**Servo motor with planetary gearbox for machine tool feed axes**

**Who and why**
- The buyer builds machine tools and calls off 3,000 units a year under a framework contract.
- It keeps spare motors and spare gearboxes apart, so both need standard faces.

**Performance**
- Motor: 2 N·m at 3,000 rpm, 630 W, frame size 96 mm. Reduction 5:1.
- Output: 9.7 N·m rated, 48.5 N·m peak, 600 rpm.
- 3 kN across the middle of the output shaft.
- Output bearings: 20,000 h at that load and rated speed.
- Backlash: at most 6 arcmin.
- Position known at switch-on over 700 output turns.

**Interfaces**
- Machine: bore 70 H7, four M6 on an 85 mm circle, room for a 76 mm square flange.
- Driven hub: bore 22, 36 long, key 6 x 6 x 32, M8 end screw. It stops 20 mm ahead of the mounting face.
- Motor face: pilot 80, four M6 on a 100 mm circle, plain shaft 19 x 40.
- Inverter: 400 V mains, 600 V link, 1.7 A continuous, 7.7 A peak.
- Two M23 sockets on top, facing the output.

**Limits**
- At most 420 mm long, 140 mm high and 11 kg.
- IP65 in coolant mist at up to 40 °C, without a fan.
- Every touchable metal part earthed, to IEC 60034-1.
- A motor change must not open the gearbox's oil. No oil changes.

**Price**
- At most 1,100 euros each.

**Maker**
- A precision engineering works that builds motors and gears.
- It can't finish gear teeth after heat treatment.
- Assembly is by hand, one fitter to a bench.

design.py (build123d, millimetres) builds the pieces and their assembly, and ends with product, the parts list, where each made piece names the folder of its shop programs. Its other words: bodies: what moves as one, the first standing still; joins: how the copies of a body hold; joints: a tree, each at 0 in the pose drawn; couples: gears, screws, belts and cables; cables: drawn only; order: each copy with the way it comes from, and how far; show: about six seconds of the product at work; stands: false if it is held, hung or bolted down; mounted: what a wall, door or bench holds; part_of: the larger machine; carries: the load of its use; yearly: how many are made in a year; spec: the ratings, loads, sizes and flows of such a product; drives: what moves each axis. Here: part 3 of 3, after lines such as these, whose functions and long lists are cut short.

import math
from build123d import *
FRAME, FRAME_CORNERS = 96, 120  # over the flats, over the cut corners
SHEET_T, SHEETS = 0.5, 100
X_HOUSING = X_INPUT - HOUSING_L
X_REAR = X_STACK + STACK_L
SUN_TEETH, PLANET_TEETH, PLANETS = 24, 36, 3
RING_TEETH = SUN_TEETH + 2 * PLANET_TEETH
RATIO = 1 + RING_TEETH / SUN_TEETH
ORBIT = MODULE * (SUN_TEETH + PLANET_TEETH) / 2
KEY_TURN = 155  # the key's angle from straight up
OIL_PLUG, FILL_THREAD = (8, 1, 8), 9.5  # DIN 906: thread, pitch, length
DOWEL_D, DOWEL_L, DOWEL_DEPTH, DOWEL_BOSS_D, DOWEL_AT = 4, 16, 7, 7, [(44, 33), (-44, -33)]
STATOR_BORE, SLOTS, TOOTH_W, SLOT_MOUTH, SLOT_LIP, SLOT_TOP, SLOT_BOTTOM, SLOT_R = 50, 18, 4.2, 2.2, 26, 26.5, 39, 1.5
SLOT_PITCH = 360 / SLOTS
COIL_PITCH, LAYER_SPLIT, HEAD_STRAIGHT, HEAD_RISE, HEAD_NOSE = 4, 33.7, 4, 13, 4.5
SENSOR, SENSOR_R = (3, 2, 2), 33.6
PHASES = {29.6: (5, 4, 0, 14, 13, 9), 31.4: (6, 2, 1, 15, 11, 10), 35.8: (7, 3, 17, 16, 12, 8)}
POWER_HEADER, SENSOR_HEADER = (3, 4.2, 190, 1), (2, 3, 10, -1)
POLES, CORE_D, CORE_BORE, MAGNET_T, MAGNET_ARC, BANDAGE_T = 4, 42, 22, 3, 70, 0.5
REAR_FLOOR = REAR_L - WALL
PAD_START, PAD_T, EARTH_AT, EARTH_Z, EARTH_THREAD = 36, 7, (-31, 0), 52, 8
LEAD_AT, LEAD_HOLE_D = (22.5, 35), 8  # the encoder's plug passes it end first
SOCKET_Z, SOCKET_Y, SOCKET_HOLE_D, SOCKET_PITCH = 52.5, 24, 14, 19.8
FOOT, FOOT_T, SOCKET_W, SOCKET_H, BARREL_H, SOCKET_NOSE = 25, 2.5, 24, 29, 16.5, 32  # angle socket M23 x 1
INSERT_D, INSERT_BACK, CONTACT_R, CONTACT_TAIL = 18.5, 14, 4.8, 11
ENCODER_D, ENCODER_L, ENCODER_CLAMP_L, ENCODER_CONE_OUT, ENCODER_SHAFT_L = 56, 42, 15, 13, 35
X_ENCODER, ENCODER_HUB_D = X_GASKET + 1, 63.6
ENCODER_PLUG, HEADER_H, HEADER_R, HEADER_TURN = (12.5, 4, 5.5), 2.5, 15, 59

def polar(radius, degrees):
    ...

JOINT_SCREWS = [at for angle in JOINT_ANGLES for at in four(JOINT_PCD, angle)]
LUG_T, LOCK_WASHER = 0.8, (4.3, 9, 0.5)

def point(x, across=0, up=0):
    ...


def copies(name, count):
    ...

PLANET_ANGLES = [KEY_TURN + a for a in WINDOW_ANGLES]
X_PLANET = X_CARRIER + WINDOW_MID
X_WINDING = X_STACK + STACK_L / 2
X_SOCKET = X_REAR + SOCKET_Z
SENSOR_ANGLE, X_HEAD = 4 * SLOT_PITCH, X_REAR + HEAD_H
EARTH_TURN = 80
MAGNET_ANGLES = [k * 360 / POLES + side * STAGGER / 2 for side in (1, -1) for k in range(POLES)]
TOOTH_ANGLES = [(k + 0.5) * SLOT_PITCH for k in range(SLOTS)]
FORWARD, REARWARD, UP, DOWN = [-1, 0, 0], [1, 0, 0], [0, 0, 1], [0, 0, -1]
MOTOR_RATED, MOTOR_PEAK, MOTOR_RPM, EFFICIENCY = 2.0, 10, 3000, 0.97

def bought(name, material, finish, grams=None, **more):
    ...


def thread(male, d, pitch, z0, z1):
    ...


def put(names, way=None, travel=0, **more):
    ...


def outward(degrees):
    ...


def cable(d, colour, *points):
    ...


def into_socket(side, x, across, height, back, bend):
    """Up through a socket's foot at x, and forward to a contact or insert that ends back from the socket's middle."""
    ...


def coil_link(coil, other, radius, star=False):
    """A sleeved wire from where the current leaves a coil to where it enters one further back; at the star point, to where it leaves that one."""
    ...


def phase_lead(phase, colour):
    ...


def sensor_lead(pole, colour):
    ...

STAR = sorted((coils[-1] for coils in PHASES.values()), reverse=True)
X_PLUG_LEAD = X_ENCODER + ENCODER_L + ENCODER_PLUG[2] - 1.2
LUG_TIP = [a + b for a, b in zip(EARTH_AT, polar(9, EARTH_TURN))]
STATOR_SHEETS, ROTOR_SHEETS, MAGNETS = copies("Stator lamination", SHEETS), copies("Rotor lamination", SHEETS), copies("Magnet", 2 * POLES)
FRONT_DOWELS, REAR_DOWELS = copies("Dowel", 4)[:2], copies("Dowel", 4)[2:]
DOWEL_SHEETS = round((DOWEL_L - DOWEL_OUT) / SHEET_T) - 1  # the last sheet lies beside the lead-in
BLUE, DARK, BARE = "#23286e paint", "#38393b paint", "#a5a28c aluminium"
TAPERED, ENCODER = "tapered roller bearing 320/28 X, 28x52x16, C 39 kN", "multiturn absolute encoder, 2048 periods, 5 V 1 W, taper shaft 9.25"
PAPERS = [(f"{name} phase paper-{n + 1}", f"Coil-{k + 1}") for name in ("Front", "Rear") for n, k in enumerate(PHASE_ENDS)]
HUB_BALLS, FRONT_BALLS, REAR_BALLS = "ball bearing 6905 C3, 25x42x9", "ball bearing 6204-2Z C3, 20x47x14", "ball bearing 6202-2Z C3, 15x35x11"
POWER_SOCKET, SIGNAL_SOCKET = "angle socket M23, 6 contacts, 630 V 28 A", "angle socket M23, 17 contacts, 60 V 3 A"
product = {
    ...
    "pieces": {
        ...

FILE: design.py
        "Slot liner": bought("aramid paper slot liner 0.25", "aramid paper", "#e8dfc0 plastic", 0.5),
        "Slot wedge": bought("polyester slot closure 0.35, folded to a U", "PET", "white plastic", 0.3),
        "Layer separator": bought("aramid paper strip 0.35, folded to a U", "aramid paper", "#e8dfc0 plastic", 0.2),
        "Front phase paper": bought("aramid paper phase insulator 0.25", "aramid paper", "#e8dfc0 plastic", 0.1, flexible=True),
        "Rear phase paper": bought("aramid paper phase insulator 0.25", "aramid paper", "#e8dfc0 plastic", 0.1, flexible=True),
        "Layer paper": bought("aramid paper band 0.25 x 14", "aramid paper", "#e8dfc0 plastic", 0.7, flexible=True),
        "Head tape": bought("glass cloth insulating tape 0.25, class F", "glass fibre tape", "#e8dfc0 fabric", 1.5),
        "Rear head tape": bought("glass cloth insulating tape 0.25, class F", "glass fibre tape", "#e8dfc0 fabric", 1.5),
        "Front lacing": bought("flat polyester lacing cord 2 x 0.3", "polyester cord", "white fabric", 0.05),
        "Rear lacing": bought("flat polyester lacing cord 2 x 0.3", "polyester cord", "white fabric", 0.05),
        "Winding header": bought("keyed wire-to-wire receptacle, 3 poles, pitch 4.2, 600 V 9 A, 155 C", "PA6-GF30 V0", "white plastic", 1.5),
        "Winding plug": bought("keyed wire-to-wire plug, 3 poles, pitch 4.2, 600 V 9 A, 155 C", "PA6-GF30 V0", "white plastic", 1.5),
        "Sensor header": bought("keyed wire-to-wire receptacle, 2 poles, pitch 3, 250 V 3 A, 155 C", "PA6-GF30 V0", "black plastic", 0.7),
        "Sensor plug": bought("keyed wire-to-wire plug, 2 poles, pitch 3, 250 V 3 A, 155 C", "PA6-GF30 V0", "black plastic", 0.7),
        "Encoder plug": bought("keyed board plug, 12 poles in two rows, pitch 2", "PBT-GF30 V0", "black plastic", 0.5),
        "Temperature sensor": bought("temperature sensor KTY84-130, in an insulating sleeve", "silicon", "black plastic"),
        "Magnet": bought("NdFeB arc magnet N38SH, R21 x R24 x 25", "NdFeB", "nickel", 15),
        "Bandage": bought("resin-bonded glass banding tape", "glass fibre tape", "#c9b56a plastic", 7),
        "Encoder body": bought(ENCODER, "aluminium", "aluminium", 210),
        "Encoder ring": bought(ENCODER, "spring steel", "steel", 15, flexible=True),
        "Encoder shaft": bought(ENCODER, "steel", "steel", 25),
        "Power socket": bought(POWER_SOCKET, "zinc", DARK, 75),
        "Power insert": bought(POWER_SOCKET, "PBT-GF30 V0", "#1d6296 plastic", 4),
        "Power contact": bought(POWER_SOCKET, "brass", "gold", 0.5),
        "Signal socket": bought(SIGNAL_SOCKET, "zinc", "nickel", 75),
        "Signal insert": bought(SIGNAL_SOCKET, "PBT-GF30 V0", "grey plastic", 6),
        "Dust cap": bought("dust cap for M23", "LDPE", "#d8d6d2 plastic", 2.5),
        "Access plug": bought("blanking plug 10, head 16", "LDPE", "#d9d2b0 plastic", 0.5),
        "Bearing cone": bought(TAPERED, "bearing steel 100Cr6", "steel", 92),
        "Bearing cup": bought(TAPERED, "bearing steel 100Cr6", "steel", 53),
        "Needle cage": bought("needle cage K 8x11x10", "bearing steel 100Cr6", "steel", 2),
        "Thrust washer": bought("hardened shim ring DIN 988 8x14x1", "spring steel", "blackened steel"),
        "Hub bearing inner": bought(HUB_BALLS, "bearing steel 100Cr6", "steel", 15),
        "Hub bearing outer": bought(HUB_BALLS, "bearing steel 100Cr6", "steel", 27),
        "Front bearing inner": bought(FRONT_BALLS, "bearing steel 100Cr6", "steel", 34),
        "Front bearing outer": bought(FRONT_BALLS, "bearing steel 100Cr6", "steel", 76),
        "Rear bearing inner": bought(REAR_BALLS, "bearing steel 100Cr6", "steel", 14),
        "Rear bearing outer": bought(REAR_BALLS, "bearing steel 100Cr6", "steel", 32),
        "Wave spring": bought("wave spring washer for 6202, 28x34.5x0.4, free height 3", "spring steel", "blackened steel", flexible=True),
        "Hub bore circlip": bought("circlip DIN 472 42x1.75", "spring steel", "blackened steel", flexible=True),
        "Hub circlip": bought("snap ring SW 25x1.2, without lugs", "spring steel", "blackened steel", flexible=True),
        "Front bore circlip": bought("circlip DIN 472 47x1.75", "spring steel", "blackened steel", flexible=True),
        "Shaft circlip": bought("circlip DIN 471 20x1.2", "spring steel", "blackened steel", flexible=True),
        "Output seal": bought("shaft seal DIN 3760 AS 40x52x7", "rubber FKM", "black rubber", 10),
        "Input seal": bought("shaft seal DIN 3760 A 28x40x7", "rubber FKM", "black rubber", 7),
        "Spigot O-ring": {"bought": "ORING 60.5x1.5"},
        "Hub bearing O-ring": {"bought": "ORING 41.5x1.5"},
        "Rear bearing O-ring": {"bought": "ORING 34.5x1.5"},
        "Socket O-ring": {"bought": "ORING 16x1.5"},
        "Oil plug": bought("socket plug DIN 906 M8x1, coated with sealant", "steel", BLUE, threads=[thread(True, *OIL_PLUG[:2], 0, -OIL_PLUG[2])]),
        "Key": bought("parallel key DIN 6885 A 6x6x32", "steel C45", "steel"),
        "Key tape": bought("cloth tape 19 mm", "fabric", "#687470 fabric", 0.4),  # for transport; it and the dust cap come off before use
        "Type label": bought("self-adhesive label 13x45", "PET", "#c8c8c4 plastic", 0.1, flexible=True),
        "Serial label": bought("self-adhesive label 12x40", "PET", "#a4a2a2 plastic", 0.1, flexible=True),
        "Grommet": bought("slit cable grommet 4.5x8x4", "rubber CR", "black rubber"),
        "Lead bush": bought("silicone sleeving 12x1, cut to length", "silicone", "white rubber"),
        "Earth lug": bought("crimp ring terminal M4", "copper", "tin"),
        "Drive rivet": bought("grooved drive rivet ISO 8746 2x4", "steel", "nickel"),
        "Dowel": {"bought": "ISO2338 4x16"},
        "Core pin": {"bought": "ISO2338 3x50"},
        "Clamp screw": {"bought": "ISO4762 M5x20"},  # class 12.9, tightened to 9.5 Nm
        "Housing screw": {"bought": "ISO4762 M4x25"},
        "Adapter screw": {"bought": "ISO4762 M5x16"},
        "Tie screw": {"bought": "ISO4762 M5x120"},
        "Tie washer": bought("serrated safety washer 5.3x9x0.6", "spring steel", "zinc steel"),
        "Tie nut": {"bought": "ISO4032 M5"},
        "Encoder screw": {"bought": "ISO4762 M5x50"},
        "Cover screw": {"bought": "ISO4762 M4x16"},
        "Flange bolt": {"bought": "ISO4017 M6x20", "finish": DARK},
        "Flange washer": {"bought": "ISO7089 M6", "finish": DARK},
        "Socket screw": {"bought": "ISO7045 M3x6", "finish": "blackened steel"},
        "Earth washer": {"bought": "DIN137 M4"},
        "Earth screw": {"bought": "ISO7045 M4x8"},
    },
    "bodies": {
        "frame": ["Gear housing-1"],
        "carrier": ["Carrier shaft-1", "Preload nut-1", "Cone spacer-1", "Key-1", "Key tape-1", *copies("Bearing cone", 2),
                    *copies("Planet pin", PLANETS), *copies("Thrust washer", 2 * PLANETS)],
        # Cages, needles and rollers orbit at speeds of their own; each is listed with one of its raceways
        **{f"planet {k}": [f"Planet-{k}", f"Needle cage-{k}"] for k in range(1, PLANETS + 1)},
        "rotor": ["Motor shaft-1", *ROTOR_SHEETS, *copies("Core pin", 2), *MAGNETS, "Bandage-1", *copies("Balance plate", 2), "Front bearing inner-1", "Rear bearing inner-1",
                  "Shaft circlip-1", "Encoder shaft-1", "Encoder screw-1", "Clamp hub-1", "Clamp screw-1", "Sun-1", "Hub bearing inner-1", "Hub circlip-1"],
    },
    # Anaerobic sealant closes the joints of adapter, shields and stack, and locks and seals the adapter screws
    "joins": [
        *[[a, b, "weld"] for a, b in zip(STATOR_SHEETS, STATOR_SHEETS[1:])],  # TIG seams along the four corners
        # In the front shield the first dowel is tight all round, and the second between the flanks of its slot
        *[[dowel, piece, "press"] for dowel in FRONT_DOWELS for piece in ("Front shield-1", *STATOR_SHEETS[:DOWEL_SHEETS])],
        *[[dowel, sheet, "press"] for dowel in REAR_DOWELS for sheet in STATOR_SHEETS[-DOWEL_SHEETS:]],
        *[[nut, "Front shield-1", "overmould"] for nut in copies("Tie nut", 4)],
        # Impregnating resin bonds the whole winding to the whole stack; one neighbour of each piece is named
        *[[liner, STATOR_SHEETS[SHEETS // 2], "glue"] for liner in copies("Slot liner", SLOTS)],
        *[[f"Slot wedge-{(k + COIL_PITCH // 2) % SLOTS + 1}", f"Coil-{k + 1}", "glue"] for k in range(SLOTS)],
        *[[f"Coil-{k + 1}", f"Slot liner-{(k - COIL_PITCH // 2) % SLOTS + 1}", "glue"] for k in range(SLOTS)],
        *[[f"Layer separator-{k}", f"Slot liner-{k}", "glue"] for k in range(1, SLOTS + 1)],
        *[[paper, coil, "glue"] for paper, coil in PAPERS],
        *[[paper, "Coil-1", "glue"] for paper in copies("Layer paper", 2)],
        ["Head tape-1", "Coil-1", "tie"],
        ["Rear head tape-1", "Coil-1", "tie"],
        *[[turn, "Head tape-1", "tie"] for turn in copies("Front lacing", SLOTS)],
        *[[turn, "Rear head tape-1", "tie"] for turn in copies("Rear lacing", SLOTS)],
        *[[f"{name} header-1", f"Rear lacing-{TOOTH_ANGLES.index(header[2]) + 1}", "glue"] for name, header in (("Winding", POWER_HEADER), ("Sensor", SENSOR_HEADER))],
        # The plugs' contacts grip, and their latches are left out
        ["Winding plug-1", "Winding header-1", "press"],
        ["Sensor plug-1", "Sensor header-1", "press"],
        ["Encoder plug-1", "Encoder body-1", "press"],
        ["Temperature sensor-1", f"Coil-{round(SENSOR_ANGLE / SLOT_PITCH) + 1}", "glue"],
        *[[copy, "Motor shaft-1", "press"] for copy in [*ROTOR_SHEETS, *copies("Balance plate", 2), "Front bearing inner-1", "Rear bearing inner-1"]],
        # Each magnet is glued to all the sheets under it, and the bandage to all the magnets
        *[[magnet, ROTOR_SHEETS[SHEETS // 4 + k // POLES * SHEETS // 2], "glue"] for k, magnet in enumerate(MAGNETS)],
        ["Bandage-1", "Magnet-1", "glue"],
        ["Front bearing outer-1", "Front shield-1", "glue"],  # retaining compound
        ["Encoder ring-1", "Rear shield-1", "clamp"],
        *[[rivet, "Rear shield-1", "press"] for rivet in copies("Drive rivet", 2)],
        ["Dust cap-1", "Signal socket-1", "press"],
        ["Clamp hub-1", "Motor shaft-1", "clamp"],
        ["Sun-1", "Clamp hub-1", "press"],
        ["Hub bearing inner-1", "Clamp hub-1", "press"],
        ["Input seal-1", "Input housing-1", "press"],
        ["Output seal-1", "Gear housing-1", "press"],
        ["Ring gear-1", "Gear housing-1", "press"],
        *[[cup, "Gear housing-1", "press"] for cup in copies("Bearing cup", 2)],
        *[[copy, "Carrier shaft-1", "press"] for copy in [*copies("Bearing cone", 2), *copies("Planet pin", PLANETS), "Key-1"]],
        *[[plug, "Adapter plate-1", "press"] for plug in copies("Access plug", 2)],
        ["Preload nut-1", "Carrier shaft-1", "glue"],  # thread locker, which also seals thread and pilot against the oil
        ["Key tape-1", "Carrier shaft-1", "glue"],
        ["Type label-1", "Gear housing-1", "glue"],
        ["Serial label-1", "Adapter plate-1", "glue"],
    ],
    "joints": [
        {"name": "output", "type": "hinge", "on": "frame", "moves": "carrier", "at": point(X_HOUSING), "axis": REARWARD},
        {"name": "rotor", "type": "hinge", "on": "frame", "moves": "rotor", "at": point(X_WINDING), "axis": REARWARD},
        *[{"name": f"planet {k + 1}", "type": "hinge", "on": "carrier", "moves": f"planet {k + 1}", "at": point(X_PLANET, *polar(ORBIT, a)), "axis": REARWARD}
          for k, a in enumerate(PLANET_ANGLES)],
    ],
    "couples": [
        *[{"follows": f"planet {k}", "drive": "output", "ratio": -RING_TEETH / PLANET_TEETH, "between": [f"Planet-{k}", "Ring gear-1"]}
          for k in range(1, PLANETS + 1)],
        {"follows": "rotor", "drive": "output", "ratio": RATIO, "between": ["Sun-1", "Planet-1"]},
    ],
    "drives": [{"joint": "output", "by": ["Coil-1", "Magnet-1"], "rated": MOTOR_RATED * RATIO * EFFICIENCY, "peak": MOTOR_PEAK * RATIO * EFFICIENCY,
                "speed": MOTOR_RPM * 6 / RATIO, "brake": False}],
    # Supply: the inverter in the host's cabinet, which also holds the stop circuit and cuts the torque; there is no brake and no fan.
    #   600 V link, three phases of 1.7 A rated and 7.7 A peak: power socket, three leads of 0.75 mm2, winding plug, six coils each, in star.
    #   Protective earth: power socket, lead, lug, lock washer and screw on a bare spot face in the rear shield; the lead is green and yellow
    #     From there: serrated washers on bare spot faces, tie screws, cast-in nuts, front shield, two pressed dowels, stack.
    #   5 V, 0.2 A, with sine, cosine and serial data: signal socket, shielded lead, encoder plug, header of the encoder's board.
    #   2 mA from the inverter's temperature input: signal socket, two leads, sensor plug, KTY84 on the winding head.
    "cables": [
        *phase_lead(0, "black"), *phase_lead(1, "brown"), *phase_lead(2, "grey"),
        *[coil_link(a, b, radius) for radius, coils in PHASES.items() for a, b in zip(coils, coils[1:])],
        *[coil_link(a, b, SENSOR_R, star=True) for a, b in zip(STAR, STAR[1:])],
        cable(1.6, "green", (point(X_REAR + EARTH_Z - LUG_T - 0.4, *LUG_TIP), outward(EARTH_TURN)), (point(X_SOCKET + 3, -SOCKET_Y, 30), UP),
              *into_socket(-1, X_SOCKET + 3, 0, 0, CONTACT_TAIL, 9)),
        cable(3.5, "grey", (point(X_PLUG_LEAD, *polar(HEADER_R + ENCODER_PLUG[0] / 2, HEADER_TURN)), outward(HEADER_TURN)),
              (point(X_PLUG_LEAD, *polar(30, HEADER_TURN)), outward(HEADER_TURN)),
              (point(X_ENCODER + ENCODER_L - 10, *LEAD_AT), FORWARD), (point(X_REAR + REAR_FLOOR + 1, *LEAD_AT), FORWARD),
              ([X_SOCKET - 1, SOCKET_Y - 0.5, FRAME], UP), ([X_SOCKET - 1, SOCKET_Y, FRAME + BARREL_H - 11], UP),
              ([X_SOCKET - INSERT_BACK, SOCKET_Y, FRAME + BARREL_H + 1], FORWARD)),
        *sensor_lead(0, "red"), *sensor_lead(1, "blue"),
    ],
    "order": [
        {"group": "stator", "steps": [
            put(STATOR_SHEETS[0]), *[put(sheet, REARWARD, 5) for sheet in STATOR_SHEETS[1:]],
            put(FRONT_DOWELS, FORWARD, DOWEL_L), put(REAR_DOWELS, REARWARD, DOWEL_L),
            # Wires go in through the slots' mouths, the separator between the two layers and the wedge last
            put(copies("Slot liner", SLOTS), REARWARD, 56), put(copies("Layer separator", SLOTS), REARWARD, 58), put(copies("Slot wedge", SLOTS), REARWARD, 58),
            put(copies("Coil", SLOTS), in_place="wound"), put(copies("Layer paper", 2), in_place="threaded"), put([paper for paper, _ in PAPERS], in_place="threaded"),
            put(["Head tape-1", "Rear head tape-1"], in_place="wound"), put("Temperature sensor-1", REARWARD, 5),
            put([*copies("Front lacing", SLOTS), *copies("Rear lacing", SLOTS)], in_place="tied"), put(["Winding header-1", "Sensor header-1"], REARWARD, 5)]},
        {"group": "rotor", "steps": [
            put("Motor shaft-1"), put("Balance plate-1", REARWARD, 120), put(ROTOR_SHEETS[0], REARWARD, 117), put(copies("Core pin", 2), REARWARD, 5),
            # The sheets are stacked on their two pins and pressed on as one pack
            *[put(sheet, REARWARD, 116.5 - k * SHEET_T) for k, sheet in enumerate(ROTOR_SHEETS[1:])], put("Balance plate-2", REARWARD, 67),
            *[put(magnet, outward(a), 15) for magnet, a in zip(MAGNETS, MAGNET_ANGLES)],
            put("Bandage-1", in_place="wound"), put(["Rear bearing inner-1", "Rear bearing outer-1"], REARWARD, 20)]},
        {"group": "power socket", "steps": [put(["Power socket-1", "Power insert-1", *copies("Power contact", 6)]), put("Socket O-ring-1", DOWN, 5)]},
        {"group": "signal socket", "steps": [put(["Signal socket-1", "Signal insert-1"]), put("Socket O-ring-2", DOWN, 5)]},
        # The sockets come with their leads. These go in through the bushes while the shield's mouth is open: the crimped ends then click into the
        # winding and sensor plugs, and the encoder's plug goes on through the back wall, where the slit grommet is laid round its lead.
        {"group": "rear end", "steps": [
            put("Rear shield-1"), put(copies("Lead bush", 2), UP, 8), put("@power socket", UP, 10), put("@signal socket", UP, 10),
            put(copies("Socket screw", 8), UP, 40), put("Earth lug-1", FORWARD, 40), put("Earth washer-1", FORWARD, 40), put("Earth screw-1", FORWARD, 45),
            put("Grommet-1", REARWARD, 20), put("Wave spring-1", FORWARD, 65), put("Rear bearing O-ring-1", FORWARD, 60)]},
        {"group": "motor", "steps": [
            put(copies("Tie nut", 4)), put("Front shield-1", REARWARD, 60),  # the shield is cast round the nuts
            put(["Front bearing inner-1", "Front bearing outer-1"], FORWARD, 25), put("Front bore circlip-1", FORWARD, 10),
            put("@rotor", REARWARD, 100), put("Shaft circlip-1", FORWARD, 50), put("@stator", REARWARD, 140),
            # Both plugs go home while the rear end is held off on the loops of its leads
            *[put(f"{name} plug-1", outward(angle + 90 * way), 10) for name, (_, _, angle, way) in (("Winding", POWER_HEADER), ("Sensor", SENSOR_HEADER))],
            put("@rear end", REARWARD, 70), put(copies("Tie washer", 4), REARWARD, 30), put(copies("Tie screw", 4), REARWARD, 150),
            put("Rating plate-1", FORWARD, 30), put(copies("Drive rivet", 2), UP, 6),
            put(["Encoder body-1", "Encoder ring-1", "Encoder shaft-1"], REARWARD, 35), put("Encoder screw-1", REARWARD, 80), put("Encoder plug-1", REARWARD, 8),
            put("Cover gasket-1", REARWARD, 55), put("Encoder cover-1", REARWARD, 55), put(copies("Cover screw", 4), REARWARD, 65)]},
        *[{"group": f"planet set {k}", "steps": [
            put(f"Planet-{k}"), put(f"Needle cage-{k}", REARWARD, 15),
            put(f"Thrust washer-{2 * k - 1}", FORWARD, 5), put(f"Thrust washer-{2 * k}", REARWARD, 5)]}
          for k in range(1, PLANETS + 1)],
        {"group": "carrier", "steps": [
            put("Carrier shaft-1"), *[put(f"@planet set {k + 1}", outward(a), 22) for k, a in enumerate(PLANET_ANGLES)],
            put(copies("Planet pin", PLANETS), REARWARD, 30), put("Bearing cone-2", FORWARD, 106), put("Cone spacer-1", FORWARD, 91)]},
        {"group": "hub", "steps": [put("Clamp hub-1"), put("Sun-1", FORWARD, 12), put("Clamp screw-1", [0, -1, 0], 35)]},
        {"group": "input", "steps": [
            put("Input housing-1"), put("Hub bearing O-ring-1", FORWARD, 16),
            put(["Hub bearing inner-1", "Hub bearing outer-1"], FORWARD, 20), put("Hub bore circlip-1", FORWARD, 12),
            put("Input seal-1", REARWARD, 12), put("@hub", REARWARD, 52), put("Hub circlip-1", FORWARD, 30), put("Spigot O-ring-1", FORWARD, 25)]},
        put("Gear housing-1"), put("Bearing cup-1", FORWARD, 27), put("Bearing cup-2", REARWARD, 48), put("Ring gear-1", REARWARD, 20),
        put("@carrier", REARWARD, 131), put("Bearing cone-1", FORWARD, 65),
        put("Preload nut-1", FORWARD, 50), put("Output seal-1", FORWARD, 50),
        put("@input", REARWARD, 25), put(copies("Housing screw", len(JOINT_SCREWS)), REARWARD, 50), put("Oil plug-1", UP, 12),  # after the oil, which is not drawn
        put("Adapter plate-1", REARWARD, 18), put(copies("Adapter screw", 4), REARWARD, 30),
        put("@motor", REARWARD, 45),
        *[put(f"Flange washer-{k + 1}", outward(45 + 90 * k), 18) for k in range(4)],
        *[{"put": [f"Flange bolt-{k + 1}"], "path": [[21, 0, 0], [0, *polar(18, 45 + 90 * k)]]} for k in range(4)],
        put("Access plug-1", [0, -1, 0], 10), put("Access plug-2", [0, 1, 0], 10),
        put("Key-1", outward(90 + KEY_TURN), 8), put("Key tape-1", in_place="wound"), put("Dust cap-1", FORWARD, 20),
        put("Type label-1", UP, 10), put("Serial label-1", UP, 5),
    ],
    "show": [{"move": {"output": angle}, "seconds": seconds} for angle, seconds in ((360, 2), (180, 1.2), (270, 0.8), (0, 2))],
    "stands": False,
    "mounted": ["Gear housing-1"],
    "part_of": "machine tool feed axis",
    "carries": [{"on": ["Carrier shaft-1"], "newtons": 3000}],
    "spec": {
        "size": [395, 96, 126], "volts": 400, "watts": 630, "ip": 65,
        "grams": 10000,
        "mates": [["Gear housing-1", "PCD 85"], ["Front shield-1", "PCD 100"], ["Carrier shaft-1", "M8"]],
        "loads": [{"joint": "output", "newton_metres": MOTOR_PEAK * RATIO * EFFICIENCY}],
    },
}
